**Background**

Car seat makers test how long a backrest frame lasts when its top is pushed and pulled again and again. Their laboratories need a self-contained test rig: a linear actuator that loads the top of a bare seat frame, with the seat held on the same base. We are a small maker of test equipment with a machine shop and a sheet-metal shop. We expect to build 20 rigs a year.

**Goals**

- Push and pull with 2.5 kN, at up to 300 mm/s and 1 Hz.
- At least 220 mm of travel. The push point swings on an arc about 500 mm from the recliner and may wander 50 mm to either side.
- Read the force to within 25 N, and the position.
- Change the actuator's height by at least 200 mm without tools.
- Run a million cycles between overhauls.
- Let one person at the seat jog the rig, watch the readings and stop it. After a stop the driving force is gone within 1 s, and nothing restarts by itself.
- Let the laboratory take the actuator off and use it in other fixtures with standard mounts.

**Constraints**

- Seat: 11 mm holes in the floors of its rails, 390 mm apart across and 424 mm along. The rails are 38 mm wide inside, with floors 3 mm thick. The push point is an 11 mm hole in the backrest's top member, about 660 mm above the rails' underside.
- Supplies: air at 6 bar, filtered to 5 µm; 24 V DC and 60 W from the laboratory's controller.
- Indoors. At most 2.3 m long, 1.0 m wide and 1.8 m high with cables, and 250 kg with a seat, all without legs.
- Cost to us: at most 14,000 euros a rig, without the controller.
- No moulds or dies of our own. Our deburring drum takes pieces up to 300 mm long.

**Design reasoning**

**What the seat asks of the rig**

1. **Load cases.** The worst case is 2.5 kN at the highest setting, 855 mm above the table: 2.5 × 0.855 = 2.1 kN m on whatever holds the actuator. At 300 mm/s the same force takes 750 W. I choose 250 mm of stroke, which swings the push point about 15° each way.

2. **Air drives it.** An electric cylinder would need 750 W where 60 W is available. Hydraulics would add a power pack, oil and cost. An 80 mm bore at 6 bar gives 5027 mm² × 0.6 MPa = 3.0 kN out and, less a 25 mm rod, 2.7 kN in. A 63 mm bore gives only 1.9 kN. Full speed takes 1.5 l/s at 7 bar absolute, about 630 l/min of free air, so I buy a 1400 l/min servo valve.

**Closing the force loop**

3. **The seat faces the portal, and the actuator lies over its cushion.** Portal and seat then take about 1.6 m. With the actuator behind the seat they would take about 2.3 m, all of the permitted length.

4. **A steel bed under a slotted table.** Three aluminium planks, 20 mm thick, give T-slots everywhere. Alone, even if solid, they would let the push point move about 40 mm (2.16 kN m over an effective 790 mm, I = 500,000 mm⁴). A 20 mm steel plate would weigh 236 kg by itself. Two 200 x 100 x 3 sills under the posts, with five welded 60 mm bearers, hold the opening to about 0.6 mm. Four bearers lie right under the screws of portal and seat.

5. **A braced portal of slotted profile.** Its bars need only sawing, drilling and tapping, which suits the price and 20 a year better than a machined frame. The 60 x 60 profile has a section modulus of about 14,600 mm³.
   - Each post takes 1.25 kN. Without a brace it would give 6 mm over 780 mm. The brace meets it 603 mm above the table, which leaves 252 mm free: about 0.6 mm, with the bending below the brace counted in, and 22 MPa.
   - The crossbeam sees 2.5 kN × 450 mm / 4 = 281 N m, or 19 MPa.
   - A brace carries 1.25 × 780/330 = 3.0 kN, of which 2.5 kN pulls along the post's slot. Its two M8 foot screws, class 10.9 at 30 N m, hold about 5.6 kN by friction.
   - The front row of four foot screws takes 2.14 kN m / 0.45 m = 4.8 kN, or 1.2 kN each.

6. **Height by four clamp levers.** They draw two steel slide blocks against the lips of the posts' slots. The steepest pull and the weight ask for about 0.6 kN; I estimate 6 kN of friction. Stops in the slots catch the beam when the levers are open and set the range to 235 mm. A self-locking hand winch on the top beam must carry the crossbeam and its half of the actuator, which otherwise drop up to that far.

**Following the arc without bending the rod**

7. **A cardan joint at the rear, a rod end at the seat.** A plain clevis would turn the 50 mm of sideways wander into bending. A ball joint at both ends would let the actuator roll, since its valve sits on one side. Two like forks hold one steel cross. The 10 mm yaw pin presses its bushes with 1250/(10 × 12.9) = 10 MPa; the 16 mm pitch pin stays near 6 MPa. Oil-filled sintered bronze bushes need no grease line.

8. **Two guide rods carry the weight.** The actuator weighs about 22 kg, and half of that, 110 N, rests on the rod end. Two 20 mm shafts in four self-aligning ball bushings take the larger share of it, the piston rod the rest, and they keep the rod from turning. The upper shaft lies 105 mm above the axis and passes 13 mm over the valve housing; the lower lies 80 mm below.

9. **The load cell sits between piston rod and front plate.** Ahead of the plate it would carry all of the 110 N as bending. The price is about 5 kg of moving mass beyond the cell: at 1 Hz and 300 mm/s, 5 × 1.9 m/s² = 9.5 N of error.

**A cylinder that measures itself**

10. **We make the cylinder.** A plain stock one has no room for a position probe in a hollow rod or a valve on its rear cap. A short path from valve to piston helps control.
    - The barrel is 88 mm outside, which gives 13 MPa at its thinnest section at 10 bar.
    - Spears on the piston enter the caps over the last 26 mm and throttle the air; rubber rings end the travel.
    - The probe reads 300 mm and leaves 25 mm spare at each end.
    - Collar nuts on the tie rods offer M10 threads on the 72 mm square of ISO 15552 size 80. A centre trunnion with 20 mm pins gives a second mount, unused here.

**Stopping 2.5 kN of trapped air**

11. **Vent, don't just shut.** Closing the servo valve would leave both chambers loaded. The stop button opens two loops of a safety relay. That cuts the valve's supply and drops a dump valve, and a check valve from each chamber lets it empty back through the supply hose. A reset must be pressed before anything moves. Nothing yet keeps hands from the moving backrest: it needs a guard within the 1.0 m width, its door switch in the same two loops.

12. **Lines.** Cables and hoses enter the valve housing through its fixed tray, so with the rod run out the hood lifts off with all of them connected. The cell's lead hangs in a loop for the stroke. The sockets under the table's edge differ in coding or poles, so no plug fits another's. A hand pendant and a monitor on the far post serve the operator. The monitor's arm sits on the post's seat side, since from the rear side the screen would face away from the seat.

**Making**

- Planks, profiles and bed tubes: stock sections, sawn, drilled and tapped.
- Foot, clamp, mount and front plates, forks, caps, carrier and manifold: milled aluminium. Slide blocks, cross, clevis, rail clamps and backing plate: milled C45.
- Pins, rods, piston, barrel, bushes and studs: turned; the cardan pins and piston rod are then ground, the barrel honed.
- Housing and connector box: 2 mm sheet, laser-cut and bent. The box is too long for the drum and is deburred on the mill.
- Pendant shells: printed in nylon powder, since a mould is ruled out.
- Bought: valves, probe, cell, ball bushings, rod end, brace joints, safety relay, monitor and arm.

**Assembly and service**

1. Weld, tap and coat the bed; screw on planks and connector box.
2. Build the portal, bolt it down, add braces and crossbeam.
3. Build piston and caps, close the barrel, tighten the collar nuts crosswise to 12 N m.
4. Add manifold, valve, tray and hood; then carrier (35 N m), cell and guide.
5. Clamp the seat to its risers and bolt them down.
6. Hang the actuator in a sling, join the cardan, screw clevis and backing plate together through the backrest, pin the rod end, then remove the sling.
7. Fit monitor and pendant, tie the cables, calibrate, try stop and reset.

**Check against the brief**

- 2.5 kN both ways: to be tested. Pulling leaves 0.22 kN for seal friction.
- 300 mm/s and 1 Hz: not met at full pull, otherwise to be tested. The speed applies to the middle 198 mm, between the cushions. Full pull at that speed needs a 100 mm bore, (7854 − 491) mm² × 0.6 MPa = 4.4 kN; portal, standard mounts and venting have to be worked out anew.
- Travel: met, 250 mm.
- Sideways wander: met. 50 mm is 3.5° at the shortest length, or 6.7° together with a backrest that leans over by 5.7°; the rod end has about 8° in its clevis, the cardan 17.5°.
- Force within 25 N: to be tested. Moving mass takes 9.5 N, and bushing friction adds to it.
- Position reading: provided; to be calibrated.
- Height: range met, 235 mm without tools; a safe change is missed until the winch that holds the crossbeam is worked out. The levers' grip is to be tested.
- A million cycles: to be tested, once the cardan has preloaded bearings.
- Jog and stop at the seat: met, by a pendant with about 2.4 m of cable in its coil. Readings: to be tested; the screen faces the seat and clears the hood of the raised actuator by about 45 mm. Venting within 1 s: missed. I estimate 0.6 s near mid-stroke, but with the rod run out 5027 mm² × 250 mm = 1.26 l leave through a 4 mm check valve in about 1.2 s, and in 1.2 × 7854/5027 = 1.9 s with the 100 mm bore. Wider check valves have to be worked out and tested with that bore. Restart only after reset: met by the circuit, to be proved on each rig.
- Standard mounts: met at the rear face and, in its sizes, at the trunnion, whose eight M5 set screws have yet to prove their hold at 2.5 kN; the guide carrier covers the front face, and the cylinder is longer than a standard one.
- Seat interfaces: met at the given holes. The clevis has a foot of 64 x 46 mm, as wide as the backing plate behind the top member, and its M10 screw clamps the sheet between the two. With a bare shank the plate would need four more holes, 4.5 mm and countersunk, drilled in the seat. The foot's grip has to be tested.
- Supplies: 6 bar met, since all force sums use it; the servo valve's data sheet must confirm that a 5 µm filter is enough. Power to be tested: about 55 W plus the small boards' own needs, close to the 60 W.
- Size: met, 2.01 x 0.84 x 1.60 m.
- Mass: about 225 kg by estimate; to be weighed. Guard, winch, prop and larger bore have to share the 25 kg left.
- Cost: not costed; parts and hours have to be added up against the 14,000 euros. Stock profile, shop air and printed shells serve it.

Weak spot to cure: nothing props the actuator when it is unpinned, and without the sling its rod end drops 243 mm. An adjustable prop on the table must take its weight before the pin is drawn.

Weak spot still open: the cardan has 0.06 mm of backlash at each reversal. The knocks wear its bushes, so preloaded bearings have to be worked out for the million cycles.

Open points, not yet in the model that follows:
- Release waits for guard, winch, prop, larger bore, wider check valves, cardan bearings and the costing.

design.py (build123d, millimetres) builds the pieces and their assembly, and ends with product, the parts list, where each made piece names the folder of its shop programs. Its other words: bodies: what moves as one, the first standing still; joins: how the copies of a body hold; joints: a tree, each at 0 in the pose drawn; after: joints that move first; holds_by: the pair that keeps a setting, or hand, or load; stops: copies that meet at the end of a range; loops: pins that close a linkage; cables: drawn only; order: each copy with the way it comes from, and how far; show: about six seconds of the product at work; stands: false if it is held, hung or bolted down; mounted: what a wall, door or bench holds; yearly: how many are made in a year; spec: the ratings, loads, sizes and flows of such a product; drives: what moves each axis; tools: tool points with their payload. Part 1 of 4:

FILE: design.py
"""Servo-pneumatic seat backrest test rig, 2.5 kN: slotted table, profile portal, guided cylinder and pendant."""

import math
from dataclasses import dataclass
from functools import cache

from build123d import *


RIGHT, LEFT, FAR, NEAR, UP, DOWN = (1, 0, 0), (-1, 0, 0), (0, 1, 0), (0, -1, 0), (0, 0, 1), (0, 0, -1)
SIDES = (-1, 1)
CUT = Mode.SUBTRACT
COARSE = {3: 0.5, 4: 0.7, 5: 0.8, 6: 1, 8: 1.25, 10: 1.5, 12: 1.75}
CLEAR = {3: 3.4, 4: 4.5, 5: 5.5, 6: 6.6, 8: 9, 10: 11, 12: 13}
G14, G18 = (13.157, 1.337), (9.728, 0.907)  # ISO 228 pipe threads G1/4 and G1/8: major diameter, pitch
FINE = 1.5  # pitch of the M16, M18 and M20 threads
LEAD_IN = 0.5


@dataclass(frozen=True)
class Bore:
    """A hole from the point `at` along `way`. With a pitch it is tapped `thread` deep; seat is a counterbore (d, depth), sink a 90 degree mouth."""

    at: tuple
    way: tuple
    d: float
    depth: float
    pitch: float = 0
    thread: float = 0
    seat: tuple = (0, 0)
    sink: float = 0
    blind: bool = False
    fit: bool = False

    @property
    def core(self):
        return round(self.d - self.pitch + 0.001, 1) if self.pitch else self.d


def tapped(at, way, size, thread, depth=None, **more):
    """A tapped hole: through if no drilling depth is given."""
    d, pitch = size if isinstance(size, tuple) else (size, COARSE[size])
    return Bore(at, way, d, depth or thread, pitch, thread, blind=bool(depth), **more)


def square(half):
    return [(a * half, b * half) for a in SIDES for b in SIDES]


def grid(first, second):
    return [(a, b) for a in first for b in second]


def polar(radius, degrees):
    return radius * math.cos(math.radians(degrees)), radius * math.sin(math.radians(degrees))


# ---------------------------------------------------------------- table
SILL_W, SILL_H, SILL_WALL, SILL_R, POST_Y = 100, 200, 3, 6, 225  # the welded bed closes the force loop: a sill under each post
BEARER, BEARER_WALL, BEARER_R = 60, 6, 12
CAP_T, INSERT_L, INSERT_WALL, CRUSH = 3, 15, 2.5, 0.04  # plastic caps close the profiles and the bed's tubes
PLANK_L, PLANK_W, PLANK_T = 2000, 250, 20
BED = SILL_H + BEARER
TABLE, TABLE_W, TABLE_X = BED + PLANK_T, 3 * PLANK_W, -450
PLANK_YS = (-PLANK_W, 0, PLANK_W)
FOOT_XS, FOOT_SCREW_X, RISER_XS = (0, -360), 45, (544, 968)
BEARER_XS = (FOOT_XS[1] - FOOT_SCREW_X, FOOT_XS[0] + FOOT_SCREW_X, *RISER_XS, 1470)  # one under each row of screws that holds the portal or the seat
T_PITCH, T_NECK, T_LIP, T_ROOM, T_DEPTH = 25, 8.5, 4, 15, 12  # T-slots for M8
T_SLOTS = [(k - 4.5) * T_PITCH for k in range(10)]
PLANK_SCREW_YS = [T_SLOTS[k] for k in (1, 3, 6, 8)]
PLANK_SEAT = (11, T_DEPTH + 3.5)  # the button heads lie below the slots' floor, so that the nuts pass
PLANK_BORES = [Bore((x, y, PLANK_T), DOWN, CLEAR[6], PLANK_T, seat=PLANK_SEAT) for x, y in grid(BEARER_XS, PLANK_SCREW_YS)]
BEARER_BORES = [tapped((0, a + b, BEARER), DOWN, 6, BEARER_WALL) for a, b in grid(PLANK_YS, PLANK_SCREW_YS)]
SILL_BORES = [Bore((x, 0, 0), UP, CLEAR[12], SILL_WALL) for x in (TABLE_X + 50, TABLE_X + PLANK_L - 50)]  # for the bolts of the legs

RISER, RISER_L, SEAT_RAIL_Y = 40, 570, 195  # bars under both ends of the seat rails
RISER_BORES = [Bore((0, s * 10.5 * T_PITCH, RISER), DOWN, CLEAR[8], RISER) for s in SIDES]
RISER_SEATS = [Bore((0, s * SEAT_RAIL_Y, 0), UP, CLEAR[10], RISER, seat=(18, 12)) for s in SIDES]
RAIL_CLAMP, RAIL_CLAMP_T = 36, 12  # fills the rail from wall to wall, and is drawn down on its floor from below
RAIL_CLAMP_TAP = tapped((0, 0, RAIL_CLAMP_T), DOWN, 10, RAIL_CLAMP_T)

# ---------------------------------------------------------------- portal
PROFILE, CORE_D = 60, 10.2  # 60 x 60 with 10 mm slots for M8 nuts; the core takes an M12 tap
SLOT_NECK, SLOT_LIP, SLOT_ROOM, SLOT_WALL, SLOT_DEPTH, PROFILE_WALL = 10, 6, 20, 14.5, 19, 2.5
HALF = PROFILE / 2
POST_L, RAIL_L, BRACE_L = 1200, PROFILE + FOOT_XS[0] - FOOT_XS[1], 480
TOP_BEAM_L, CROSSBEAM_L = 2 * POST_Y - PROFILE, 2 * POST_Y + PROFILE
FOOT, FOOT_T, PLATE_R = 120, 15, 2
RAIL_Z = TABLE + FOOT_T + HALF
POST_Z = RAIL_Z + HALF
NUT_L = 20
JOINT_H, JOINT_BASE, JOINT_R, JOINT_SCREW, BRACE_ANGLE = 42, 10, 20, 18, 59.5
BRACE_RUN, BRACE_RISE = polar(BRACE_L + 2 * JOINT_H, BRACE_ANGLE)
CORE_THREAD = 30
CROSS_SEAT = (19, SLOT_DEPTH)
RAIL_BORES = [Bore((0, 0, -HALF), UP, CLEAR[12], PROFILE, seat=CROSS_SEAT)]
POST_BORES = [Bore((0, -HALF, POST_L - HALF), FAR, CLEAR[12], PROFILE, seat=CROSS_SEAT)]
POST_TAPS = [tapped((0, 0, 0), UP, 12, CORE_THREAD)]
BRACE_TAPS = [tapped((0, 0, 0), UP, 12, CORE_THREAD), tapped((0, 0, BRACE_L), DOWN, 12, CORE_THREAD)]
TOP_BEAM_TAPS = [tapped((0, s * TOP_BEAM_L / 2, 0), (0, -s, 0), 12, CORE_THREAD) for s in SIDES]
FOOT_BORES = [Bore((FOOT_SCREW_X, s * 1.5 * T_PITCH, FOOT_T), DOWN, CLEAR[8], FOOT_T) for s in SIDES]
FOOT_SINKS = [Bore((x, 0, 0), UP, CLEAR[8], FOOT_T, sink=18) for x in (-22, -46)]
TIE_HEIGHTS = (185, 364, 953)
LEAD_D, LEAD_XS = 5, (-21, -15)  # the monitor's leads, under the ties on the far post

# ---------------------------------------------------------------- crossbeam
AXIS_Z, HEIGHT_RANGE = TABLE + 755, (-135, 100)
PLATE_T, PLATE_H, MOUNT_W, LEVER_Z = 15, 120, 170, 45
CROSSBEAM_X = HALF + PLATE_T + HALF
TIE_SQUARE, CAP, CAP_R = 72, 95, 6  # ISO 15552 size 80: four M10 on a 72 mm square
TIES = square(TIE_SQUARE / 2)
CLAMP_BORES = [Bore((PLATE_T, 0, s * LEVER_Z), LEFT, CLEAR[8], PLATE_T) for s in SIDES]
CLAMP_SINKS = [Bore((0, s * 17, 0), RIGHT, CLEAR[8], PLATE_T, sink=18) for s in SIDES]
SLIDE_L, NUT_W, NUT_T, TONGUE_W, TONGUE_H = 110, 19, 7, 9.6, 4  # slide block in the post's slot
SLIDE_TAPS = [tapped((s * LEVER_Z, 0, TONGUE_H), DOWN, 8, TONGUE_H + NUT_T) for s in SIDES]
KEEPER_L, KEEPER_Z = 12, 22  # two shoulder screws locate the block on its plate and leave it 0.3 of lift
KEEPER_BORES = [Bore((s * KEEPER_Z, 0, -NUT_T), UP, 6.1, NUT_T + TONGUE_H, seat=(11, NUT_T + SLOT_LIP - KEEPER_L + 0.3)) for s in SIDES]
KEEPER_TAPS = [tapped((0, 0, s * KEEPER_Z), RIGHT, 5, PLATE_T) for s in SIDES]
MOUNT_BORES = [Bore((PLATE_T, s * 66, 0), LEFT, CLEAR[8], PLATE_T) for s in SIDES]
MOUNT_TAPS = [tapped((PLATE_T, y, z), LEFT, 10, PLATE_T) for y, z in TIES]

# ---------------------------------------------------------------- cardan joint
FORK_REACH, FORK_BASE, LUG_R, LUG_IN, LUG_OUT = 39, 10, 20, 21, 33
CROSS, PITCH_D, YAW_D, BUSH_D = 38, 16, 10, 20  # both pins are pressed into the cross, the yaw pin through the pitch pin
PLAY, BOND, PRESS = 0.03, 0.04, 0.02  # a running fit, the gap of a seat that is bonded, and a press fit
PIN_L, PIN_GROOVE_AT, PIN_GROOVE_W, PIN_GROOVES = 74, LUG_OUT + 0.1, 1.1, {PITCH_D: 15.2, YAW_D: 9.6}  # grooves for DIN 471
PIN_EYE = Bore(((PITCH_D + PRESS) / 2, 0, 0), LEFT, YAW_D + 0.5, PITCH_D + PRESS)
FORK_BORES = [Bore((FORK_BASE - FORK_REACH, y, z), LEFT, CLEAR[10], FORK_BASE) for y, z in TIES]
FORK_EYE = Bore((0, LUG_OUT, 0), NEAR, BUSH_D, 2 * LUG_OUT, fit=True)
CROSS_BORES = [Bore(tuple(-CROSS / 2 * k for k in way), way, d, CROSS, sink=d + 2 * LEAD_IN, fit=True) for way, d in ((FAR, PITCH_D), (DOWN, YAW_D))]
PIVOT = (CROSSBEAM_X + HALF + PLATE_T + FORK_REACH, 0, AXIS_Z)
TILT, SWING = 2.5, 17.5  # at full swing a lug meets the base of the other fork

# ---------------------------------------------------------------- cylinder; _AT is measured from the pivot along the axis
BORE, BARREL_D, BARREL_L, ROD_D, STROKE = 80, 88, 310, 25, 250
REAR_CAP_L, FRONT_CAP_L, SPIGOT, NOSE_D, NOSE_L = 118, 66, 6, 45, 20  # ISO 15552 size 80: spigot 45
REAR_CAP_AT = FORK_REACH
BARREL_AT = REAR_CAP_AT + REAR_CAP_L
FRONT_CAP_AT = BARREL_AT + BARREL_L
CARRIER_AT = FRONT_CAP_AT + FRONT_CAP_L
RELIEF, RELIEF_FROM, RELIEF_R = 11, 23, 9  # corner pockets for the collar nuts
COLLAR_SUNK = 0.1  # the heads lie all but flush: fork and carrier bear on the caps, and their screws can stretch the tie rods only this far
COLLAR_AF, COLLAR_HEAD, COLLAR_D, COLLAR_SLEEVE = 17, RELIEF - COLLAR_SUNK, 14, 15
TIE_D, TIE_THREAD, TIE_SHORT = 10, 20, 14
TIE_L = CARRIER_AT - REAR_CAP_AT - 2 * TIE_SHORT
BARREL_MOUTH = (BORE + 1.6, 3)  # a 15 degree lead-in that is wider than the lips of the piston seals
SEAL_GROOVE = (BORE + 2, BORE + 5.2, 1.15)  # face groove for an O-ring 82 x 1.5
BUMPER = (64, 74, 4)
BUMPER_SEAT = 2
CUSHION_D, SPEAR_D, SPEAR_L = 40, 39.7, 28  # near each end a spear on the piston enters the cap and throttles the air
AIR_D = 7

PROBE_ROOM_D, PROBE_ROOM, PROBE_HEAD, PROBE_L = 44, 75, 28, 390  # the position probe reads from 30 to 330 and its magnet runs from 55 to 305
VALVE_X, PORT_PITCH, AIR_Y = 72, 14, 16  # valve, manifold and passages
MANIFOLD_L, MANIFOLD_T, MANIFOLD_TOP, GALLERY_Y = 86, 25, 30, 10.5
VALVE_T, VALVE_H, SPOOL_D, SPOOL_L, SPOOL_TRAVEL = 26, 32, 10, 76, 3.5
PORT_SEAT = (11.4, 1.15)  # for an O-ring 8 x 1.5
PORT_XS = [k * PORT_PITCH for k in range(-2, 3)]  # exhaust, front chamber, supply, rear chamber, exhaust
MANIFOLD_SCREWS = grid((-37, 37), (-22, 22))
VALVE_SCREWS = [(-36, 11), (36, -11)]
AMP_L, AMP_W, AMP_X, BOARD_T, AMP_LIFT, PILLAR = 72, 56, 79, 1.6, 6, 25  # amplifier board
AMP_HOLES = grid((4 - AMP_L / 2, AMP_L / 2 - 4), (4 - AMP_W / 2, AMP_W / 2 - 4))
TRAY_SCREWS = grid((36, 106), (-22, 22))
PROBE_LEAD_X = 33


def tie_bores(x, way, length):
    return [Bore((x, y, z), way, TIE_D + 0.5, length - RELIEF, seat=(COLLAR_D + 0.2, COLLAR_SLEEVE + 1)) for y, z in TIES]


REAR_TIE_BORES = tie_bores(RELIEF, RIGHT, REAR_CAP_L)
CUSHION_FLOOR = REAR_CAP_L + SPIGOT - SPEAR_L - 1
REAR_CUSHION = Bore((REAR_CAP_L + SPIGOT, 0, 0), LEFT, CUSHION_D, SPEAR_L + 1, seat=(CUSHION_D, SPEAR_L + 1), fit=True)
PROBE_TAP = tapped((PROBE_ROOM, 0, 0), RIGHT, (18, FINE), CUSHION_FLOOR - PROBE_ROOM)
REAR_AIR = [
    Bore((VALVE_X + PORT_PITCH, CAP / 2, 0), NEAR, AIR_D, CAP / 2 - AIR_Y + 2, blind=True),
    Bore((CUSHION_FLOOR, AIR_Y, 0), LEFT, AIR_D, CUSHION_FLOOR - VALVE_X - PORT_PITCH + 2, blind=True),
]
REAR_SIDE_TAPS = [tapped((VALVE_X + x, CAP / 2, z), NEAR, 5, 12, 15) for x, z in MANIFOLD_SCREWS]
REAR_TOP_TAPS = [tapped((AMP_X + x, y, CAP / 2), DOWN, 3, 8, 10) for x, y in AMP_HOLES]
REAR_FLOOR_TAPS = [tapped((x, y, -CAP / 2), UP, 4, 10, 12.5) for x, y in TRAY_SCREWS]
PROBE_LEAD_BORE = Bore((PROBE_LEAD_X, 0, CAP / 2), DOWN, 12, CAP / 2 - 15)
REAR_CAP_BORES = [*REAR_TIE_BORES, REAR_CUSHION, PROBE_TAP, *REAR_AIR, *REAR_SIDE_TAPS, *REAR_TOP_TAPS, *REAR_FLOOR_TAPS, PROBE_LEAD_BORE]

CUP_L, CUP_GROOVE = 8, 9  # a U-cup and its groove, which leaves room before the lips for the air that spreads them
CUP_ROOM = CUP_GROOVE - CUP_L
ROD_BUSH, ROD_SEAL, WIPER = (30, 30, 32), (33, 65, CUP_GROOVE), (33, 79, 4)  # diameter, start, length; seal and wiper each lie in a closed groove
LAND_D, WIPER_LIP, WIPER_L = ROD_D + 0.4, 31, 7
NOSE_END = FRONT_CAP_L + NOSE_L
FRONT_CUSHION = Bore((-SPIGOT, 0, 0), RIGHT, CUSHION_D, SPIGOT + ROD_BUSH[1], seat=(CUSHION_D, SPIGOT + ROD_BUSH[1]), fit=True)
BUSH_SEAT = Bore((ROD_BUSH[1], 0, 0), RIGHT, ROD_BUSH[0], ROD_BUSH[2], seat=ROD_BUSH[::2], fit=True)
LAND = Bore((sum(ROD_BUSH[1:]), 0, 0), RIGHT, LAND_D, NOSE_END - sum(ROD_BUSH[1:]), fit=True)
WIPER_MOUTH = Bore((NOSE_END, 0, 0), LEFT, WIPER_LIP, WIPER_L, seat=(WIPER_LIP, WIPER_L), fit=True)
FRONT_PORT = tapped((25, 0, CAP / 2), DOWN, G14, 11, 14)
FRONT_AIR = Bore(FRONT_PORT.at, DOWN, 8, CAP / 2 - CUSHION_D / 2 + 2)
FRONT_TIE_BORES = tie_bores(FRONT_CAP_L - RELIEF, LEFT, FRONT_CAP_L)
FRONT_CAP_BORES = [*FRONT_TIE_BORES, FRONT_CUSHION, BUSH_SEAT, LAND, WIPER_MOUTH, FRONT_PORT, FRONT_AIR]

# A check valve leads from each chamber back to the supply, so that both chambers empty when the dump valve vents the hose
CHECK_D, CHECK_L, CHECK_TOP, CHECK_LIFT, CHECK_XS = 8, 14, -12, 2, (16, -PORT_PITCH)  # rear chamber, front chamber
CHECK_MOUTH = CAP / 2 + CHECK_TOP - CHECK_L
CHECK_SEATS = [Bore((x, GALLERY_Y, -CAP / 2), UP, 5, CAP / 2, seat=(CHECK_D, CAP / 2 + CHECK_TOP), blind=True, fit=True) for x in CHECK_XS]
MANIFOLD_BORES = [Bore((x, MANIFOLD_T, z), NEAR, CLEAR[5], MANIFOLD_T) for x, z in MANIFOLD_SCREWS]
MANIFOLD_TAPS = [tapped((x, MANIFOLD_T, z), NEAR, 4, 11, 13.5) for x, z in VALVE_SCREWS]
MANIFOLD_PORTS = [Bore((x, MANIFOLD_T, 0), NEAR, AIR_D, MANIFOLD_T if x == PORT_PITCH else MANIFOLD_T - GALLERY_Y + 2, seat=PORT_SEAT, blind=x != PORT_PITCH) for x in PORT_XS]
CAP_PORT = Bore((PORT_PITCH, 0, 0), FAR, AIR_D, PORT_SEAT[1], seat=PORT_SEAT)
SUPPLY_PORT = tapped((CHECK_XS[0], GALLERY_Y, -CAP / 2), UP, G14, 11, CHECK_MOUTH - 2)
EXHAUST_PORTS = [tapped((PORT_XS[0], GALLERY_Y, -CAP / 2), UP, G18, 8, 11), tapped((MANIFOLD_L / 2, GALLERY_Y, 0), LEFT, G18, 8, 11)]  # the second one cools the housing
BLIND_PORTS = [tapped((0, GALLERY_Y, -CAP / 2), UP, G18, 7, 10), tapped((MANIFOLD_L / 2, GALLERY_Y, -33), LEFT, G18, 7, 10)]  # plugged ends of the supply's galleries
CHECK_PORT = tapped((CHECK_XS[1], GALLERY_Y, -CAP / 2), UP, G18, 7, CHECK_MOUTH - 1)
HOSE_PORT = tapped((-PORT_PITCH, GALLERY_Y, MANIFOLD_TOP), DOWN, G14, 11, 14)
GALLERY_RUNS = (CAP / 2, MANIFOLD_L / 2 - PORT_XS[-1], CAP / 2, MANIFOLD_L / 2 - CHECK_XS[1], MANIFOLD_TOP)
GALLERIES = [Bore(b.at, b.way, AIR_D, length + 2, blind=True) for b, length in zip((*EXHAUST_PORTS, *BLIND_PORTS, HOSE_PORT), GALLERY_RUNS)]
ALL_MANIFOLD_BORES = [*MANIFOLD_BORES, *MANIFOLD_TAPS, *MANIFOLD_PORTS, CAP_PORT, SUPPLY_PORT, *EXHAUST_PORTS, *BLIND_PORTS, CHECK_PORT, HOSE_PORT, *GALLERIES, *CHECK_SEATS]

SHEET, BEND_R, SEAM = 2, 2, 0.7
HOUSING_X, HOUSING_L, HOUSING_NEAR, HOUSING_FAR, HOUSING_BEVEL = 22, 136, -52, 102, 8  # from the rear cap's back
HOUSING_FLOOR, HOUSING_TOP = -CAP / 2 - SHEET, CAP / 2 + AMP_LIFT + BOARD_T + PILLAR + SHEET
GLAND_SPOT, HOSE_SPOT, LEAD_SPOT = (84, 34), (34, 58), (-20, 58)  # y, z in the tray's end walls: the hood lifts off, and all lines stay connected
GLAND_HOLE, HOSE_HOLE = 12.5, 14
TRAY_HOLES = [(x, y, CLEAR[4]) for x, y in TRAY_SCREWS] + [(VALVE_X + b.at[0], CAP / 2 + GALLERY_Y, d) for b, d in ((SUPPLY_PORT, 26), (EXHAUST_PORTS[0], 20))]

TRUNNION_AT, TRUNNION_L, TRUNNION_W, TRUNNION_H, TRUNNION_R = 408, 30, 110, 96, 8
TRUNNION_PIN, TRUNNION_BORE = 20, BARREL_D + 0.4  # ISO 15552 MT4 size 80: pins 20 x 20, shoulders 110 apart
TRUNNION_BORES = [Bore((TRUNNION_L / 2, y, z), LEFT, TIE_D + 0.2, TRUNNION_L) for y, z in TIES]
TRUNNION_TAPS = [tapped((x, math.copysign(TRUNNION_W / 2, y), z), (0, -math.copysign(1, y), 0), 5, (TRUNNION_W - TIE_SQUARE) / 2 - 2) for y, z in TIES for x in (-7, 7)]

# ---------------------------------------------------------------- piston and rod
PISTON_L = BARREL_L - 2 * (SPIGOT + BUMPER[2] - BUMPER_SEAT) - STROKE
PISTON_AT = BARREL_AT + (BARREL_L - PISTON_L) / 2
PISTON_D, PISTON_PILOT, MAGNET = BORE - 0.6, 12, (32, 8)
PISTON_SEALS, WEAR_RING = [(68, 4, CUP_GROOVE), (68, PISTON_L - 4 - CUP_GROOVE, CUP_GROOVE)], (77, 16, 12)  # root diameter, start, width
PISTON_END, ROD_THREAD, ROD_BORE, ROD_GROUND = PISTON_L + SPEAR_L, 24, 13, ROD_D - 0.08
ROD_AT, ROD_L = PISTON_AT + PISTON_END - PISTON_PILOT - ROD_THREAD, 423
PISTON_TAP = tapped((0, 0, PISTON_END), DOWN, (20, FINE), PISTON_PILOT + ROD_THREAD + 2 * FINE, PISTON_END, seat=(ROD_D, PISTON_PILOT))
ROD_GROOVE = (22, ROD_THREAD + 4, 2.7)  # for an O-ring 22 x 2
ROD_NECK = (23.5, 18, 3)  # diameter, length and 15 degree cone: the seal's lips pass over the flats without touching
ROD_FLATS = (21, ROD_L - 16, 12)  # across flats, start, length
PISTON_SPANNER = [Bore((s * 27, 0, PISTON_L), DOWN, 6, 8, blind=True) for s in SIDES]
STUD_SEAT = (19.4, 1.15)  # for an O-ring 16 x 1.5
ROD_TAP = tapped((0, 0, ROD_L), DOWN, (16, FINE), 24, 30, seat=STUD_SEAT)
STUD_AF, STUD_COLLAR, STUD_IN, STUD_OUT = 22, 8, 20, 31
CELL_D, FLANGE_AT, FLANGE_T, CELL_T, CELL_RING, CELL_PLUG_ANGLE = 78, 771, 20, 26, 24, 27
CELL_AT = FLANGE_AT + FLANGE_T
CELL_SCREWS = [polar(32, 22.5 + 45 * k) for k in range(8)]
FLANGE_RECESS = (50, 1)
FLANGE_TAPS = [tapped((x, y, FLANGE_T), DOWN, 5, FLANGE_T) for x, y in CELL_SCREWS]
FLANGE_SPANNER = Bore((0, -CELL_D / 2, FLANGE_T / 2), FAR, 6, 8, blind=True)

# ---------------------------------------------------------------- guide
GUIDE_D, GUIDE_L, GUIDE_ZS, GUIDE_SPIGOT = 20, 580, (-80, 105), (16, 4)
BOSS, BRIDGE, CARRIER_W, CARRIER_R = 44, 48, 110, 9
CARRIER_PLAN = [(-118, 22), (-45, CARRIER_W / 2), (52, CARRIER_W / 2), (82, 30)]  # x, half width
CARRIER_BACK, CARRIER_FRONT = CARRIER_PLAN[0][0], CARRIER_PLAN[-1][0]
POCKETS, POCKET_H, POCKET_FLOOR, POCKET_R = [(CARRIER_BACK - 10, -43), (-16, 29), (49, CARRIER_FRONT + 10)], 30, 20, 4.5
BUSHING_D, BUSHING_L, BUSHING_IN, CLIP = 32, 45, 5, (33.7, 1.3)  # ball bushing 20 x 32 x 45, which aligns itself to its rod, and the groove for DIN 472
BUSHING_BORES = [Bore((x, 0, z), way, GUIDE_D + 2, (CARRIER_FRONT - CARRIER_BACK) / 2, seat=(BUSHING_D, BUSHING_IN + BUSHING_L), fit=True) for z in GUIDE_ZS for x, way in ((CARRIER_BACK, RIGHT), (CARRIER_FRONT, LEFT))]
CARRIER_SCREWS = [Bore((BRIDGE, y, z), LEFT, CLEAR[10], BRIDGE, seat=(18, 18)) for y, z in TIES]
CARRIER_PILOT = Bore((0, 0, 0), RIGHT, 30, BRIDGE, seat=(NOSE_D, NOSE_L + 0.2), fit=True)
CARRIER_TAP_XS = (-30, 39)
CARRIER_TAPS = [tapped((x, s * CARRIER_W / 2, z), (0, -s, 0), 8, 12, 16) for x, z in grid(CARRIER_TAP_XS, GUIDE_ZS) for s in SIDES]
CARRIER_TAPS += [tapped((x, y, GUIDE_ZS[0] - BOSS / 2), UP, 8, 9, 13) for x, y in grid(CARRIER_TAP_XS, (-30, 30))]
CARRIER_BORES = [*BUSHING_BORES, *CARRIER_SCREWS, CARRIER_PILOT, *CARRIER_TAPS]
FRONT_PLATE_AT, FRONT_PLATE_T, FRONT_PLATE_W = CELL_AT + CELL_T, 20, 90
GUIDE_TAP = tapped((0, 0, GUIDE_L), DOWN, 10, 28, 33)
GUIDE_SCREWS = [Bore((FRONT_PLATE_T, 0, z), LEFT, CLEAR[10], FRONT_PLATE_T, seat=(18, 10.5)) for z in GUIDE_ZS]
GUIDE_SEATS = [Bore((0, 0, z), RIGHT, CLEAR[10], GUIDE_SPIGOT[1] + 0.5, seat=(GUIDE_SPIGOT[0], GUIDE_SPIGOT[1] + 0.5), fit=True) for z in GUIDE_ZS]
PLATE_EYE = Bore((0, 0, 0), RIGHT, 17, FRONT_PLATE_T)  # the stud is tightened with the rod run in, which lines up rod and guide

# ---------------------------------------------------------------- coupling and seat
DISC_T, DISC_EYE, STUD_NOSE_D, STUD_NOSE_L, STUD_FLATS, COUPLING_THREAD = 20, 16, 22, 46, (19, 12), 23
STUD_NOSE_AT = FRONT_PLATE_AT + FRONT_PLATE_T + DISC_T
COUPLING_SHANK = FRONT_PLATE_T + DISC_T + 20
COUPLING_TAP = tapped((0, 0, STUD_NOSE_L), DOWN, 12, 24, 30)
EYE_AT, EYE_SHANK, EYE_D, EYE_W, EYE_BALL = 945, 54, 12, 16, 22  # rod end to ISO 12240-4, size 12
CLEVIS_TILT, CLEVIS_L, CLEVIS_FORK, CLEVIS_W, CLEVIS_H, CLEVIS_SLOT, CLEVIS_SHANK = 14, 66, 36, 30.5, 24, 20, 20
COUPLING_PIN = (30, 16)  # shoulder and thread; the shoulder ends short, so that the nut closes the cheeks on the ball
CLEVIS_EYE = Bore((0, CLEVIS_W / 2, 0), NEAR, EYE_D, CLEVIS_W, fit=True)
CLEVIS_TAP = tapped((CLEVIS_L, 0, 0), LEFT, 10, 24, 29)
BACKING_W, BACKING_H, BACKING_T, BACKING_Z = 64, 62, 10, -8  # fills the back's top member, and leads the clevis' load to its flanges
BACKING_EYE = Bore((0, 0, 0), RIGHT, CLEAR[10], BACKING_T)
CLEVIS_FOOT_H, CLEVIS_FOOT_T = 46, 10  # as wide as the backing plate: one screw clamps the seat's sheet between the two
RECLINER, SEAT_Y, SEAT_T, BACK_LEAN = (956, 0, TABLE + 238), 222, 3, 3

# ---------------------------------------------------------------- pendant
PENDANT_L, PENDANT_HEAD, PENDANT_HEAD_W, PENDANT_GRIP_W, PENDANT_WALL = 215, 68, 100, 88, 3
BAND_FROM, BAND_TO, PENDANT_H = 14, 25, 38
PENDANT_MID = (BAND_FROM + BAND_TO) / 2
STICK_X, STOP_X, PANEL_THREAD = 34, 123, (16, 1)
PENDANT_SCREWS = [(x, s * y) for x, y in ((12, 38), (PENDANT_L - 12, 32)) for s in SIDES]
PENDANT_BOARD, PENDANT_BOARD_X, PENDANT_BOARD_Z = (40, 50), 165, 11
PENDANT_BOARD_HOLES = grid((4 - PENDANT_BOARD[0] / 2, PENDANT_BOARD[0] / 2 - 4), (4 - PENDANT_BOARD[1] / 2, PENDANT_BOARD[1] / 2 - 4))

# ---------------------------------------------------------------- connector box under the table's far edge
BOX_L, BOX_W, BOX_H, BOX_FLANGE, BOX_X = 340, 130, 52, 18, 295
BOX_Y = TABLE_W / 2 - 3 - BOX_W / 2
BOX_SCREWS = grid((-BOX_L / 2 - 10, BOX_L / 2 + 10), [PLANK_W + T_SLOTS[k] - BOX_Y for k in (6, 8)])
BOX_TAPS = [tapped((BOX_X + x, BOX_Y + y - PLANK_W, 0), UP, 5, PLANK_T - T_DEPTH) for x, y in BOX_SCREWS]
SOCKET_Z, SOCKET_HOLE = 26, 16.5
SOCKET_XS = [-65 + 30 * k for k in range(5)]  # actuator, pendant, controller, monitor signal, monitor supply; no plug fits another's socket
AIR_XS, RESET_X = (-110, -140), 125  # in, out
WALL_XS = (*SOCKET_XS, *AIR_XS, RESET_X)
STOP_BOARD, STOP_BOARD_AT, STOP_LIFT = (120, 70), (-5, -24), 8
STOP_BOARD_HOLES = grid((4 - STOP_BOARD[0] / 2, STOP_BOARD[0] / 2 - 4), (4 - STOP_BOARD[1] / 2, STOP_BOARD[1] / 2 - 4))
DUMP_AT, DUMP_SCREWS = (sum(AIR_XS) / 2, -28), [(-16, 0), (16, 0)]
RELAY, RELAY_AT, RELAY_SCREWS = (75, 100, 22.5), (122, -10), [(0, -40), (0, 40)]
BOX_FLOOR_HOLES = [(at[0] + x, at[1] + y, d) for at, holes, d in ((STOP_BOARD_AT, STOP_BOARD_HOLES, 4.2), (DUMP_AT, DUMP_SCREWS, CLEAR[4]), (RELAY_AT, RELAY_SCREWS, CLEAR[4])) for x, y in holes] + [(*DUMP_AT, 14)]

# ---------------------------------------------------------------- monitor
MONITOR_AT, MONITOR_W, MONITOR_H, MONITOR_HUMP, VESA = (165, -25, TABLE + 1150), 510, 335, 35, square(50)  # VESA 100
ARM_Z, ARM_SCREWS = TABLE + 1218, (-42, 42)


# ================================================================ features
def block(x0, x1, y0, y1, z0, z1, mode=Mode.ADD):
    with Locations(((x0 + x1) / 2, (y0 + y1) / 2, (z0 + z1) / 2)):
        Box(abs(x1 - x0), abs(y1 - y0), abs(z1 - z0), mode=mode)


def aim(at, way):
    """The place at a point whose z axis points along `way`."""
    return Plane(origin=at, z_dir=way).location


def peg(at, way, d, length, mode=Mode.ADD):
    with Locations(aim(at, way)):
        Cylinder(d / 2, length, align=(Align.CENTER, Align.CENTER, Align.MIN), mode=mode)


def outline(plane, points):
    """A closed sketch through (u, v), or (u, v, radius) at a round corner."""
    with BuildSketch(plane) as sketch:
        Polygon(*[p[:2] for p in points], align=None)
        for u, v, radius in (p for p in points if len(p) == 3):
            fillet(sketch.vertices().sort_by_distance((u, v, 0))[0], radius)
    return sketch.sketch


def frame(u0, u1, v0, v1, radius):
    return [(u0, v0, radius), (u1, v0, radius), (u1, v1, radius), (u0, v1, radius)]


def across(x):
    """The plane square to x; its sketch axes are y and z."""
    return Plane.YZ.offset(x)


def side_on(y):
    """The plane square to y; its sketch axes are x and z."""
    return Plane.XZ.offset(-y)


def turn(profile, at=(0, 0, 0), way=UP, mode=Mode.ADD):
    """Revolves (diameter, z) points about the line through `at` along `way`."""
    section = outline(Plane.XZ, [(d / 2, *rest) for d, *rest in profile])
    revolve(aim(at, way) * section, Axis(at, way), mode=mode)


def ring(inner, outer, start, length):
    return [(inner, start), (outer, start), (outer, start + length), (inner, start + length)]


def hexagon(af, start, length, mode=Mode.ADD):
    with BuildSketch(Plane.XY.offset(start)) as sketch:
        RegularPolygon(af / 2, 6, major_radius=False)
    extrude(sketch.sketch, length, mode=mode)


def drill(bores):
    for b in bores:
        wide, deep = b.seat
        mouth = [(wide, 0), (wide, deep), (b.d, deep)] if wide else [(b.sink, 0), (b.d, (b.sink - b.d) / 2)] if b.sink else [(b.d, 0)]
        if wide and b.fit:
            mouth[:1] = [(wide + 2 * LEAD_IN, 0), (wide, LEAD_IN)]
        wall = [(b.d, b.thread), (b.core, b.thread), (b.core, b.depth)] if b.thread and b.thread < b.depth else [(b.d, b.depth)]
        point = b.core / 2 / math.tan(math.radians(70)) if b.blind else 0
        points = [(0, 0), *mouth, *wall, (0, b.depth + point)]
        turn([p for k, p in enumerate(points) if p != points[k - 1]], b.at, b.way, CUT)


def threads(bores):
    return [{"male": False, "d": b.d, "pitch": b.pitch, "from": list(Vector(b.at) + Vector(b.way) * b.seat[1]), "to": list(Vector(b.at) + Vector(b.way) * b.thread)} for b in bores if b.pitch]


def thread(male, d, pitch, start, end):
    return {"male": male, "d": d, "pitch": pitch, "from": [0, 0, start], "to": [0, 0, end]}


def turned(profile, bores=()):
    with BuildPart() as piece:
        turn(profile)
        drill(bores)
    return piece.part


def threaded_end(d, pitch, tip, root):
    """Points from a thread's chamfered tip to the shoulder at `root`, with the relief before it."""
    way, core = math.copysign(1, root - tip), round(d - 1.5 * pitch, 1)
    relief = root - way * 2 * pitch
    return [(core, tip), (d, tip + way * (d - core) / 2), (d, relief), (core, relief), (core, root)]


# ================================================================ table
def plank_section():
    top = []
    for y in reversed(T_SLOTS):
        flank = [(T_NECK / 2, PLANK_T), (T_NECK / 2, PLANK_T - T_LIP), (T_ROOM / 2, PLANK_T - T_LIP), (T_ROOM / 2, PLANK_T - T_DEPTH)]
        top += [(y + u, v) for u, v in flank] + [(y - u, v) for u, v in reversed(flank)]
    return [(-PLANK_W / 2, 0), (PLANK_W / 2, 0), (PLANK_W / 2, PLANK_T), *top, (-PLANK_W / 2, PLANK_T)]


def make_plank(more=()):
    with BuildPart() as plank:
        extrude(outline(across(TABLE_X), plank_section()), PLANK_L, dir=RIGHT)
        drill([*PLANK_BORES, *more])
    return plank.part


def make_far_plank():
    return make_plank(BOX_TAPS)


def box_section(plane, width, height, wall, radius):
    with BuildSketch(plane) as section:
        with Locations((0, height / 2)):
            RectangleRounded(width, height, radius)
            RectangleRounded(width - 2 * wall, height - 2 * wall, radius - wall, mode=CUT)
    return section.sketch


def make_sill():
    with BuildPart() as sill:
        extrude(box_section(across(TABLE_X), SILL_W, SILL_H, SILL_WALL, SILL_R), PLANK_L, dir=RIGHT)
        drill(SILL_BORES)
    return sill.part


def make_bearer():
    with BuildPart() as bearer:
        extrude(box_section(Plane.XZ, BEARER, BEARER, BEARER_WALL, BEARER_R), TABLE_W / 2, both=True)
        drill(BEARER_BORES)
    return bearer.part


def make_tube_cap(width, height, wall, radius):
    with BuildPart() as cap:
        with BuildSketch():
            RectangleRounded(width, height, radius)
        extrude(amount=CAP_T)
        with BuildSketch() as insert:  # its ribs crush in the tube
            RectangleRounded(width - 2 * wall + CRUSH, height - 2 * wall + CRUSH, radius - wall + CRUSH / 2)
            offset(amount=-INSERT_WALL, mode=CUT)
        extrude(insert.sketch, -INSERT_L)
    return cap.part


def make_seat_riser():
    with BuildPart() as riser:
        block(-RISER / 2, RISER / 2, -RISER_L / 2, RISER_L / 2, 0, RISER)
        drill(RISER_BORES + RISER_SEATS)
    return riser.part


def make_rail_clamp():
    with BuildPart() as clamp:
        extrude(outline(Plane.XY, frame(-RAIL_CLAMP / 2, RAIL_CLAMP / 2, -RAIL_CLAMP / 2, RAIL_CLAMP / 2, PLATE_R)), RAIL_CLAMP_T)
        drill([RAIL_CLAMP_TAP])
    return clamp.part


# ================================================================ portal
def quarter_turns(points):
    return [[(u * c - v * s, u * s + v * c) for u, v in points] for c, s in ((1, 0), (0, 1), (-1, 0), (0, -1))]


def profile_section():
    """The outline of the slotted profile, and its four corner voids."""
    floor = SLOT_ROOM / 2 - (SLOT_DEPTH - SLOT_WALL)
    flank = [(HALF, HALF - 1), (HALF, SLOT_NECK / 2 + 1), (HALF - 1, SLOT_NECK / 2), (HALF - SLOT_LIP, SLOT_NECK / 2), (HALF - SLOT_LIP, SLOT_ROOM / 2), (HALF - SLOT_WALL, SLOT_ROOM / 2), (HALF - SLOT_DEPTH, floor)]
    near, far = SLOT_ROOM / 2 + PROFILE_WALL, HALF - PROFILE_WALL
    rim = sum(quarter_turns([(u, -v) for u, v in flank] + flank[::-1]), [])
    return rim, quarter_turns([(near, near), (far, near), (far, far), (near, far)])


def slotted(plane, length, bores=()):
    rim, voids = profile_section()
    with BuildPart() as bar:
        with BuildSketch(plane):
            Polygon(*rim, align=None)
            for void in voids:
                Polygon(*void, align=None, mode=CUT)
            Circle(CORE_D / 2, mode=CUT)
        extrude(amount=length)
        drill(bores)
    return bar.part


def make_base_rail():
    return slotted(across(HALF - RAIL_L), RAIL_L, RAIL_BORES)


def make_post():
    return slotted(Plane.XY, POST_L, POST_BORES + POST_TAPS)


def make_top_beam():
    return slotted(side_on(TOP_BEAM_L / 2), TOP_BEAM_L, TOP_BEAM_TAPS)


def make_brace():
    return slotted(Plane.XY, BRACE_L, BRACE_TAPS)


def make_crossbeam():
    return slotted(side_on(CROSSBEAM_L / 2), CROSSBEAM_L)


def make_foot_plate():
    with BuildPart() as plate:
        extrude(outline(Plane.XY, frame(-FOOT / 2, FOOT / 2, -FOOT / 2, FOOT / 2, PLATE_R)), FOOT_T)
        drill(FOOT_BORES + FOOT_SINKS)
    return plate.part


def upright_plate(width, bottom, top, thickness, bores):
    with BuildPart() as plate:
        extrude(outline(across(0), frame(-width / 2, width / 2, bottom, top, PLATE_R)), thickness)
        drill(bores)
    return plate.part


def make_clamp_plate():
    return upright_plate(PROFILE, -PLATE_H / 2, PLATE_H / 2, PLATE_T, CLAMP_BORES + CLAMP_SINKS + KEEPER_TAPS)


def make_mount_plate():
    return upright_plate(MOUNT_W, -PLATE_H / 2, PLATE_H / 2, PLATE_T, MOUNT_BORES + MOUNT_TAPS)


def joint_half(inner, outer):
    """One half of a bought swivel joint for the profile: a base and two cheeks."""
    with BuildPart() as half:
        block(-HALF, HALF, -HALF, HALF, 0, JOINT_BASE)
        for y in (-inner, outer):
            with BuildSketch(side_on(y)):
                Polygon((-HALF, 0), (HALF, 0), (HALF, JOINT_BASE + 4), (JOINT_R, JOINT_H - 14), (JOINT_R, JOINT_H), (-JOINT_R, JOINT_H), (-JOINT_R, JOINT_H - 14), (-HALF, JOINT_BASE + 4), align=None)
                with Locations((0, JOINT_H)):
                    Circle(JOINT_R)
                    Circle(6.05, mode=CUT)
            extrude(amount=outer - inner)
        drill([Bore((x, 0, 0), UP, CLEAR[size], JOINT_BASE) for x, size in ((-JOINT_SCREW, 8), (0, 12), (JOINT_SCREW, 8))])
    return half.part


def make_joint_fork():
    return joint_half(21, HALF)


def make_joint_eye():
    return joint_half(11.5, 21)


def make_joint_bolt():
    return turned([(0, 2), (23, 2), (25, 0), (12, 0), (12, 4 - PROFILE), (8, 4 - PROFILE), (8, 28 - PROFILE), (0, 28 - PROFILE)])


def make_joint_screw():
    return turned([(0, 2), (23, 2), (25, 0), (8, 0), (8, -20), (0, -20)])


def make_end_cap():
    with BuildPart() as cap:
        extrude(outline(Plane.XY, frame(-HALF, HALF, -HALF, HALF, 2)), CAP_T)
        peg((0, 0, 0), DOWN, CORE_D + CRUSH, 10)  # the peg has ribs that crush in the core
    return cap.part


def tee(length, bores):
    """A T-section that bears on the slot's lips at z = 0."""
    with BuildPart() as bar:
        block(-length / 2, length / 2, -NUT_W / 2, NUT_W / 2, -NUT_T, 0)
        block(-length / 2, length / 2, -TONGUE_W / 2, TONGUE_W / 2, 0, TONGUE_H)
        drill(bores)
    return bar.part


def make_slot_nut():
    return tee(NUT_L, [tapped((0, 0, TONGUE_H), DOWN, 8, TONGUE_H + NUT_T)])


def make_slide_block():
    return tee(SLIDE_L, SLIDE_TAPS + KEEPER_BORES)


def make_keeper_screw():
    """Shoulder screw ISO 7379, 6 x 12, M5; its shoulder seats at z = 0."""
    with BuildPart() as screw:
        turn(solid([(5, -9.5), (5, 0), (6, 0), (6, KEEPER_L), (10, KEEPER_L), (10, KEEPER_L + 4.5)]))
        hexagon(3, KEEPER_L + 2, 3, CUT)
    return screw.part


def make_table_nut():
    with BuildPart() as nut:
        block(-NUT_L / 2, NUT_L / 2, -7.2, 7.2, -6, 0)
        block(-NUT_L / 2, NUT_L / 2, -3.9, 3.9, 0, 3)
        Cylinder(4, 20, mode=CUT)
    return nut.part


def make_clamp_lever():
    with BuildPart() as lever:
        turn([(0, -30), (8, -30), (8, 0), (17, 0), (17, 8), (19, 8), (17, 29, 2), (0, 29)])
        extrude(outline(side_on(5), [(0, 13), (18, 17), (60, 27, 3), (60, 36, 3), (0, 27)]), 10, dir=NEAR)
    return lever.part


def make_cable_tie():
    with BuildPart() as tie:
        bundle = [(-HALF, -HALF), (HALF, -HALF), (HALF, HALF), (LEAD_XS[1], HALF + LEAD_D), (LEAD_XS[0] - 1, HALF + LEAD_D), (-HALF, HALF)]
        with BuildSketch():
            Polygon(*bundle, align=None)
            offset(amount=1.5)
            with Locations((-HALF - 4, 4 - HALF)):
                Rectangle(6, 7)
            Polygon(*bundle, align=None, mode=CUT)
        extrude(amount=3.8, both=True)
    return tie.part


# ================================================================ cardan joint
def make_cardan_fork():
    with BuildPart() as fork:
        extrude(outline(across(-FORK_REACH), frame(-CAP / 2, CAP / 2, -CAP / 2, CAP / 2, CAP_R)), FORK_BASE)
        for y in (-LUG_IN, LUG_OUT):
            with BuildSketch(side_on(y)):
                Rectangle(FORK_REACH, 2 * LUG_R, align=(Align.MAX, Align.CENTER))
                Circle(LUG_R)
            extrude(amount=LUG_OUT - LUG_IN)
        drill([*FORK_BORES, FORK_EYE])
    return fork.part


def make_cardan_cross():
    with BuildPart() as cross:
        Box(CROSS, CROSS, CROSS)
        fillet(cross.edges().filter_by(Axis.Z), 3)
        drill(CROSS_BORES)
    return cross.part


def solid(profile):
    """Closes an outer profile on the axis."""
    return [(0, profile[0][1]), *profile, (0, profile[-1][1])]


def hollow(profile, bore):
    """Closes an outer profile on a bore with a lead-in at both ends."""
    first, last = profile[0][1], profile[-1][1]
    return [(bore, first + LEAD_IN), (bore + 2 * LEAD_IN, first), *profile, (bore + 2 * LEAD_IN, last), (bore, last - LEAD_IN)]


def barrel_of(d, length, edge=LEAD_IN):
    return [(d - 2 * edge, 0), (d, edge), (d, length - edge), (d - 2 * edge, length)]


def cardan_pin(d, bores=()):
    with BuildPart() as pin:
        turn(solid(barrel_of(d + PRESS, PIN_L, 1)), (0, 0, -PIN_L / 2))
        for way in (UP, DOWN):
            turn(ring(PIN_GROOVES[d], d + 1, PIN_GROOVE_AT, PIN_GROOVE_W), way=way, mode=CUT)
        drill(bores)
    return pin.part


def make_pitch_pin():
    return cardan_pin(PITCH_D, [PIN_EYE])


def make_yaw_pin():
    return cardan_pin(YAW_D)


CARDAN_BUSH_FLANGE = LUG_IN - CROSS / 2 - 0.1
CARDAN_BUSH_PROFILE = [(26, -CARDAN_BUSH_FLANGE), (26, 0), (BUSH_D - BOND, 0), (BUSH_D - BOND, LUG_OUT - LUG_IN - 1), (BUSH_D - 0.6, LUG_OUT - LUG_IN)]


def make_pitch_bush():
    return turned(hollow(CARDAN_BUSH_PROFILE, PITCH_D + PRESS + PLAY))


def make_yaw_bush():
    return turned(hollow(CARDAN_BUSH_PROFILE, YAW_D + PRESS + PLAY))


def pin_clip(d):
    """Circlip to DIN 471; its ears point along +x."""
    groove = PIN_GROOVES[d]
    with BuildPart() as clip:
        with BuildSketch():
            with Locations((-0.3, 0)):
                Circle(groove / 2 + 1.8)
            with Locations((groove / 2 + 1.2, -2), (groove / 2 + 1.2, 2)):
                Circle(2.2)
                Circle(0.8, mode=CUT)
            Circle(groove / 2, mode=CUT)
            Rectangle(d, 0.8, align=(Align.MIN, Align.CENTER), mode=CUT)
        extrude(amount=1)
    return clip.part


# ================================================================ cylinder
def cap_body(length, face, way):
    """A square cap with corner pockets at one end, and at `face` the barrel's spigot, seal groove and bumper seat."""
    extrude(outline(across(0), frame(-CAP / 2, CAP / 2, -CAP / 2, CAP / 2, CAP_R)), length)
    for y, z in square(1):
        corner = [(y * RELIEF_FROM, z * RELIEF_FROM, RELIEF_R), (y * CAP, z * RELIEF_FROM), (y * CAP, z * CAP), (y * RELIEF_FROM, z * CAP)]
        extrude(outline(across(length - face), corner), RELIEF, dir=way, mode=CUT)
    turn(solid([(BORE - 0.1, 0), (BORE - 0.1, SPIGOT - LEAD_IN), (BORE - 0.1 - 2 * LEAD_IN, SPIGOT)]), (face, 0, 0), way)
    turn(ring(BORE - 0.1, SEAL_GROOVE[1], -SEAL_GROOVE[2], SEAL_GROOVE[2]), (face, 0, 0), way, CUT)
    turn(ring(BUMPER[0] - 0.2, BUMPER[1] + 0.2, SPIGOT - BUMPER_SEAT, BUMPER_SEAT), (face, 0, 0), way, CUT)


def make_rear_cap():
    with BuildPart() as cap:
        cap_body(REAR_CAP_L, REAR_CAP_L, RIGHT)
        peg((0, 0, 0), RIGHT, PROBE_ROOM_D, PROBE_ROOM, CUT)
        drill(REAR_CAP_BORES)
    return cap.part


def make_front_cap():
    with BuildPart() as cap:
        cap_body(FRONT_CAP_L, 0, LEFT)
        turn(solid([(NOSE_D - 0.05, 0), (NOSE_D - 0.05, NOSE_L - LEAD_IN), (NOSE_D - 0.05 - 2 * LEAD_IN, NOSE_L)]), (FRONT_CAP_L, 0, 0), RIGHT)
        drill(FRONT_CAP_BORES)
        for d, start, length in (ROD_SEAL, WIPER):
            peg((start, 0, 0), RIGHT, d, length, CUT)
    return cap.part


BARREL_BORE = [(BARREL_MOUTH[0], BARREL_L), (BORE, BARREL_L - BARREL_MOUTH[1]), (BORE, BARREL_MOUTH[1]), (BARREL_MOUTH[0], 0)]


def make_barrel():
    return turned([(BARREL_D, 0), (BARREL_D, BARREL_L), *BARREL_BORE])


def make_tie_rod():
    return turned(solid(barrel_of(TIE_D, TIE_L, 1)))

COLLAR_PROFILE = [(COLLAR_D - 1, -COLLAR_SLEEVE), (COLLAR_D, LEAD_IN - COLLAR_SLEEVE), (COLLAR_D, 0), (COLLAR_AF + 3, 0), (COLLAR_AF + 3, COLLAR_HEAD - 1.5), (COLLAR_AF, COLLAR_HEAD)]
COLLAR_TAP = tapped((0, 0, COLLAR_HEAD), DOWN, 10, COLLAR_HEAD + COLLAR_SLEEVE)


def from_hexagon(af, profile, bores=()):
    with BuildPart() as piece:
        turn(solid(profile))
        hexagon(af, profile[0][1], profile[-1][1] - profile[0][1], Mode.INTERSECT)
        drill(bores)
    return piece.part


def make_collar_nut():
    return from_hexagon(COLLAR_AF, COLLAR_PROFILE, [COLLAR_TAP])


def make_trunnion():
    with BuildPart() as trunnion:
        extrude(outline(across(0), frame(-TRUNNION_W / 2, TRUNNION_W / 2, -TRUNNION_H / 2, TRUNNION_H / 2, TRUNNION_R)), TRUNNION_L / 2, both=True)
        for s in SIDES:
            turn(solid([(TRUNNION_PIN, 0), (TRUNNION_PIN, TRUNNION_PIN - 1), (TRUNNION_PIN - 2, TRUNNION_PIN)]), (0, s * TRUNNION_W / 2, 0), (0, s, 0))
        peg((-TRUNNION_L / 2, 0, 0), RIGHT, TRUNNION_BORE, TRUNNION_L, CUT)
        drill(TRUNNION_BORES + TRUNNION_TAPS)
    return trunnion.part


def make_bumper():
    return turned(ring(BUMPER[0], BUMPER[1], 0, BUMPER[2]))


ROD_BUSH_PROFILE = barrel_of(ROD_BUSH[0] - BOND, ROD_BUSH[2])


def make_rod_bush():
    return turned(hollow(ROD_BUSH_PROFILE, ROD_D))


def lip_seal(inner, outer, length):
    """A U-cup whose lips point to -z; they are drawn 0.6 into what they press on."""
    mid = (inner + outer) / 2
    return turned([(inner + 0.4, length), (inner + 0.4, length / 2), (inner - 1.2, 1), (inner + 0.4, 0), (mid - 1.5, 0), (mid, length / 2), (mid + 1.5, 0), (outer - 0.4, 0), (outer + 1.2, 1), (outer - 0.4, length / 2), (outer - 0.4, length)])


def make_rod_seal():
    return lip_seal(ROD_GROUND, ROD_SEAL[0], CUP_L)


def make_wiper():
    heel, neck = WIPER[0] + 0.2, WIPER_LIP - 0.4
    return turned([(ROD_D + 1, 0), (heel, 0), (heel, WIPER[2]), (neck, WIPER[2]), (ROD_D + 1.5, WIPER_L), (ROD_GROUND - 0.4, WIPER_L), (ROD_D + 1, WIPER[2])])


def make_piston_seal():
    return lip_seal(PISTON_SEALS[0][0], BORE, CUP_L)


def make_wear_ring():
    return turned(ring(WEAR_RING[0], BORE - 0.08, 0.1, WEAR_RING[2] - 0.2))


PISTON_PROFILE = [(SPEAR_D - 2, -SPEAR_L), (SPEAR_D, 4 - SPEAR_L), (SPEAR_D, 0), *barrel_of(PISTON_D, PISTON_L), (SPEAR_D, PISTON_L), (SPEAR_D, PISTON_END - 4), (SPEAR_D - 2, PISTON_END)]
PISTON_MOUTH = [(ROD_D + 1.5, PISTON_END), (ROD_D, PISTON_END - 1.5), (ROD_D, PISTON_END - PISTON_PILOT), (PISTON_TAP.core, PISTON_END - PISTON_PILOT)]
MAGNET_SEAT = [(PISTON_TAP.core, MAGNET[1]), (MAGNET[0] + 0.25, MAGNET[1]), (MAGNET[0] + 0.25, LEAD_IN - SPEAR_L), (MAGNET[0] + 1.25, -SPEAR_L)]


def make_piston():
    with BuildPart() as piston:
        turn(PISTON_PROFILE + PISTON_MOUTH + MAGNET_SEAT)
        for root, start, width in (*PISTON_SEALS, WEAR_RING):
            turn(ring(root, BORE, start, width), mode=CUT)
        drill([PISTON_TAP, *PISTON_SPANNER])
    return piston.part


def make_magnet():
    return turned(ring(ROD_BORE + 0.5, MAGNET[0], 0.1, MAGNET[1] - 0.1))


ROD_PROFILE = [*threaded_end(20, FINE, 0, ROD_THREAD), (ROD_D - 1.5, ROD_THREAD), (ROD_GROUND, ROD_THREAD + 1.5),
               (ROD_GROUND, ROD_L - sum(ROD_NECK[1:])), (ROD_NECK[0], ROD_L - ROD_NECK[1]), (ROD_NECK[0], ROD_L - LEAD_IN), (ROD_NECK[0] - 2 * LEAD_IN, ROD_L)]


def make_piston_rod():
    with BuildPart() as rod:
        turn([(ROD_BORE, 0), *ROD_PROFILE, (ROD_BORE, ROD_L)])
        turn(ring(ROD_GROOVE[0], ROD_D + 1, *ROD_GROOVE[1:]), mode=CUT)
        af, start, length = ROD_FLATS
        for s in SIDES:
            block(-ROD_D, ROD_D, s * af / 2, s * ROD_D, start, start + length, CUT)
        drill([ROD_TAP])
    return rod.part


ROD_STUD_PROFILE = [*threaded_end(16, FINE, -STUD_IN, 0), (STUD_AF, 0), (26, 2), (26, STUD_COLLAR - 2), (STUD_AF, STUD_COLLAR), *threaded_end(16, FINE, STUD_COLLAR + STUD_OUT, STUD_COLLAR)[::-1]]


def make_rod_stud():
    return from_hexagon(STUD_AF, ROD_STUD_PROFILE)


def make_probe():
    """Magnetostrictive position probe: M18 x 1.5 neck, with a groove for its O-ring under the head."""
    with BuildPart() as probe:
        turn([(0, 10 - PROBE_HEAD), (34, 10 - PROBE_HEAD), (34, 0), (25, 0), (25, -1.5), (19.6, -1.5), (19.6, 0), (18, 0), (18, 16), (10, 16), (10, PROBE_L), (0, PROBE_L)])
        hexagon(24, -PROBE_HEAD, 10)
    return probe.part


def make_manifold():
    with BuildPart() as manifold:
        extrude(outline(side_on(0), frame(-MANIFOLD_L / 2, MANIFOLD_L / 2, -CAP / 2, MANIFOLD_TOP, PLATE_R)), MANIFOLD_T, dir=FAR)
        drill(ALL_MANIFOLD_BORES)
    return manifold.part


def make_check_valve():
    """Press-in cartridge; the air leaves toward -z, past the poppet and the bar that guides its stem."""
    with BuildPart() as cartridge:
        turn([(6.8, 0), (CHECK_D + PRESS, 0), (CHECK_D + PRESS, CHECK_L - LEAD_IN), (CHECK_D - 1, CHECK_L), (4, CHECK_L), (4, CHECK_L - 3), (6.8, CHECK_L - 3)])
        block(-3.6, 3.6, -0.5, 0.5, 1, 5)
        peg((0, 0, 1), UP, 3.2, CHECK_L - 5.5 - CHECK_LIFT)
        peg((0, 0, 0), UP, 2 + PLAY, CHECK_L, CUT)
    return cartridge.part


def make_check_poppet():
    return turned(solid([(2, CHECK_LIFT), (2, CHECK_L - 4.5), (5, CHECK_L - 4.5), (5, CHECK_L - 3)]))


VALVE_BORES = [Bore((x, VALVE_T, z), NEAR, CLEAR[4], VALVE_T, seat=(8, 4.5)) for x, z in VALVE_SCREWS]
VALVE_PLUG = (66, VALVE_T / 2, 28)


def make_servo_valve():
    with BuildPart() as valve:
        block(-MANIFOLD_L / 2, MANIFOLD_L / 2 + 2, 0, VALVE_T, -VALVE_H / 2, VALVE_H / 2)
        extrude(outline(across(MANIFOLD_L / 2 + 2), frame(0, VALVE_T, -20, 20, 4)), 38)
        peg(VALVE_PLUG, DOWN, 12, 10)
        peg((-SPOOL_L / 2 - SPOOL_TRAVEL, VALVE_T / 2, 0), RIGHT, SPOOL_D, SPOOL_L + 2 * SPOOL_TRAVEL, CUT)
        drill([Bore((x, 0, 0), FAR, AIR_D, VALVE_T / 2) for x in PORT_XS] + VALVE_BORES)
    return valve.part


def make_valve_spool():
    with BuildPart() as spool:
        Cylinder(2.5, SPOOL_L)
        for middle, length in ((PORT_PITCH, AIR_D + 0.6), (SPOOL_L / 2 - 1.5, 3)):
            with Locations((0, 0, middle), (0, 0, -middle)):
                Cylinder((SPOOL_D - PLAY) / 2, length)
    return spool.part


ELBOW_H, ELBOW_REACH, HOSE_D = 16, 24, 10
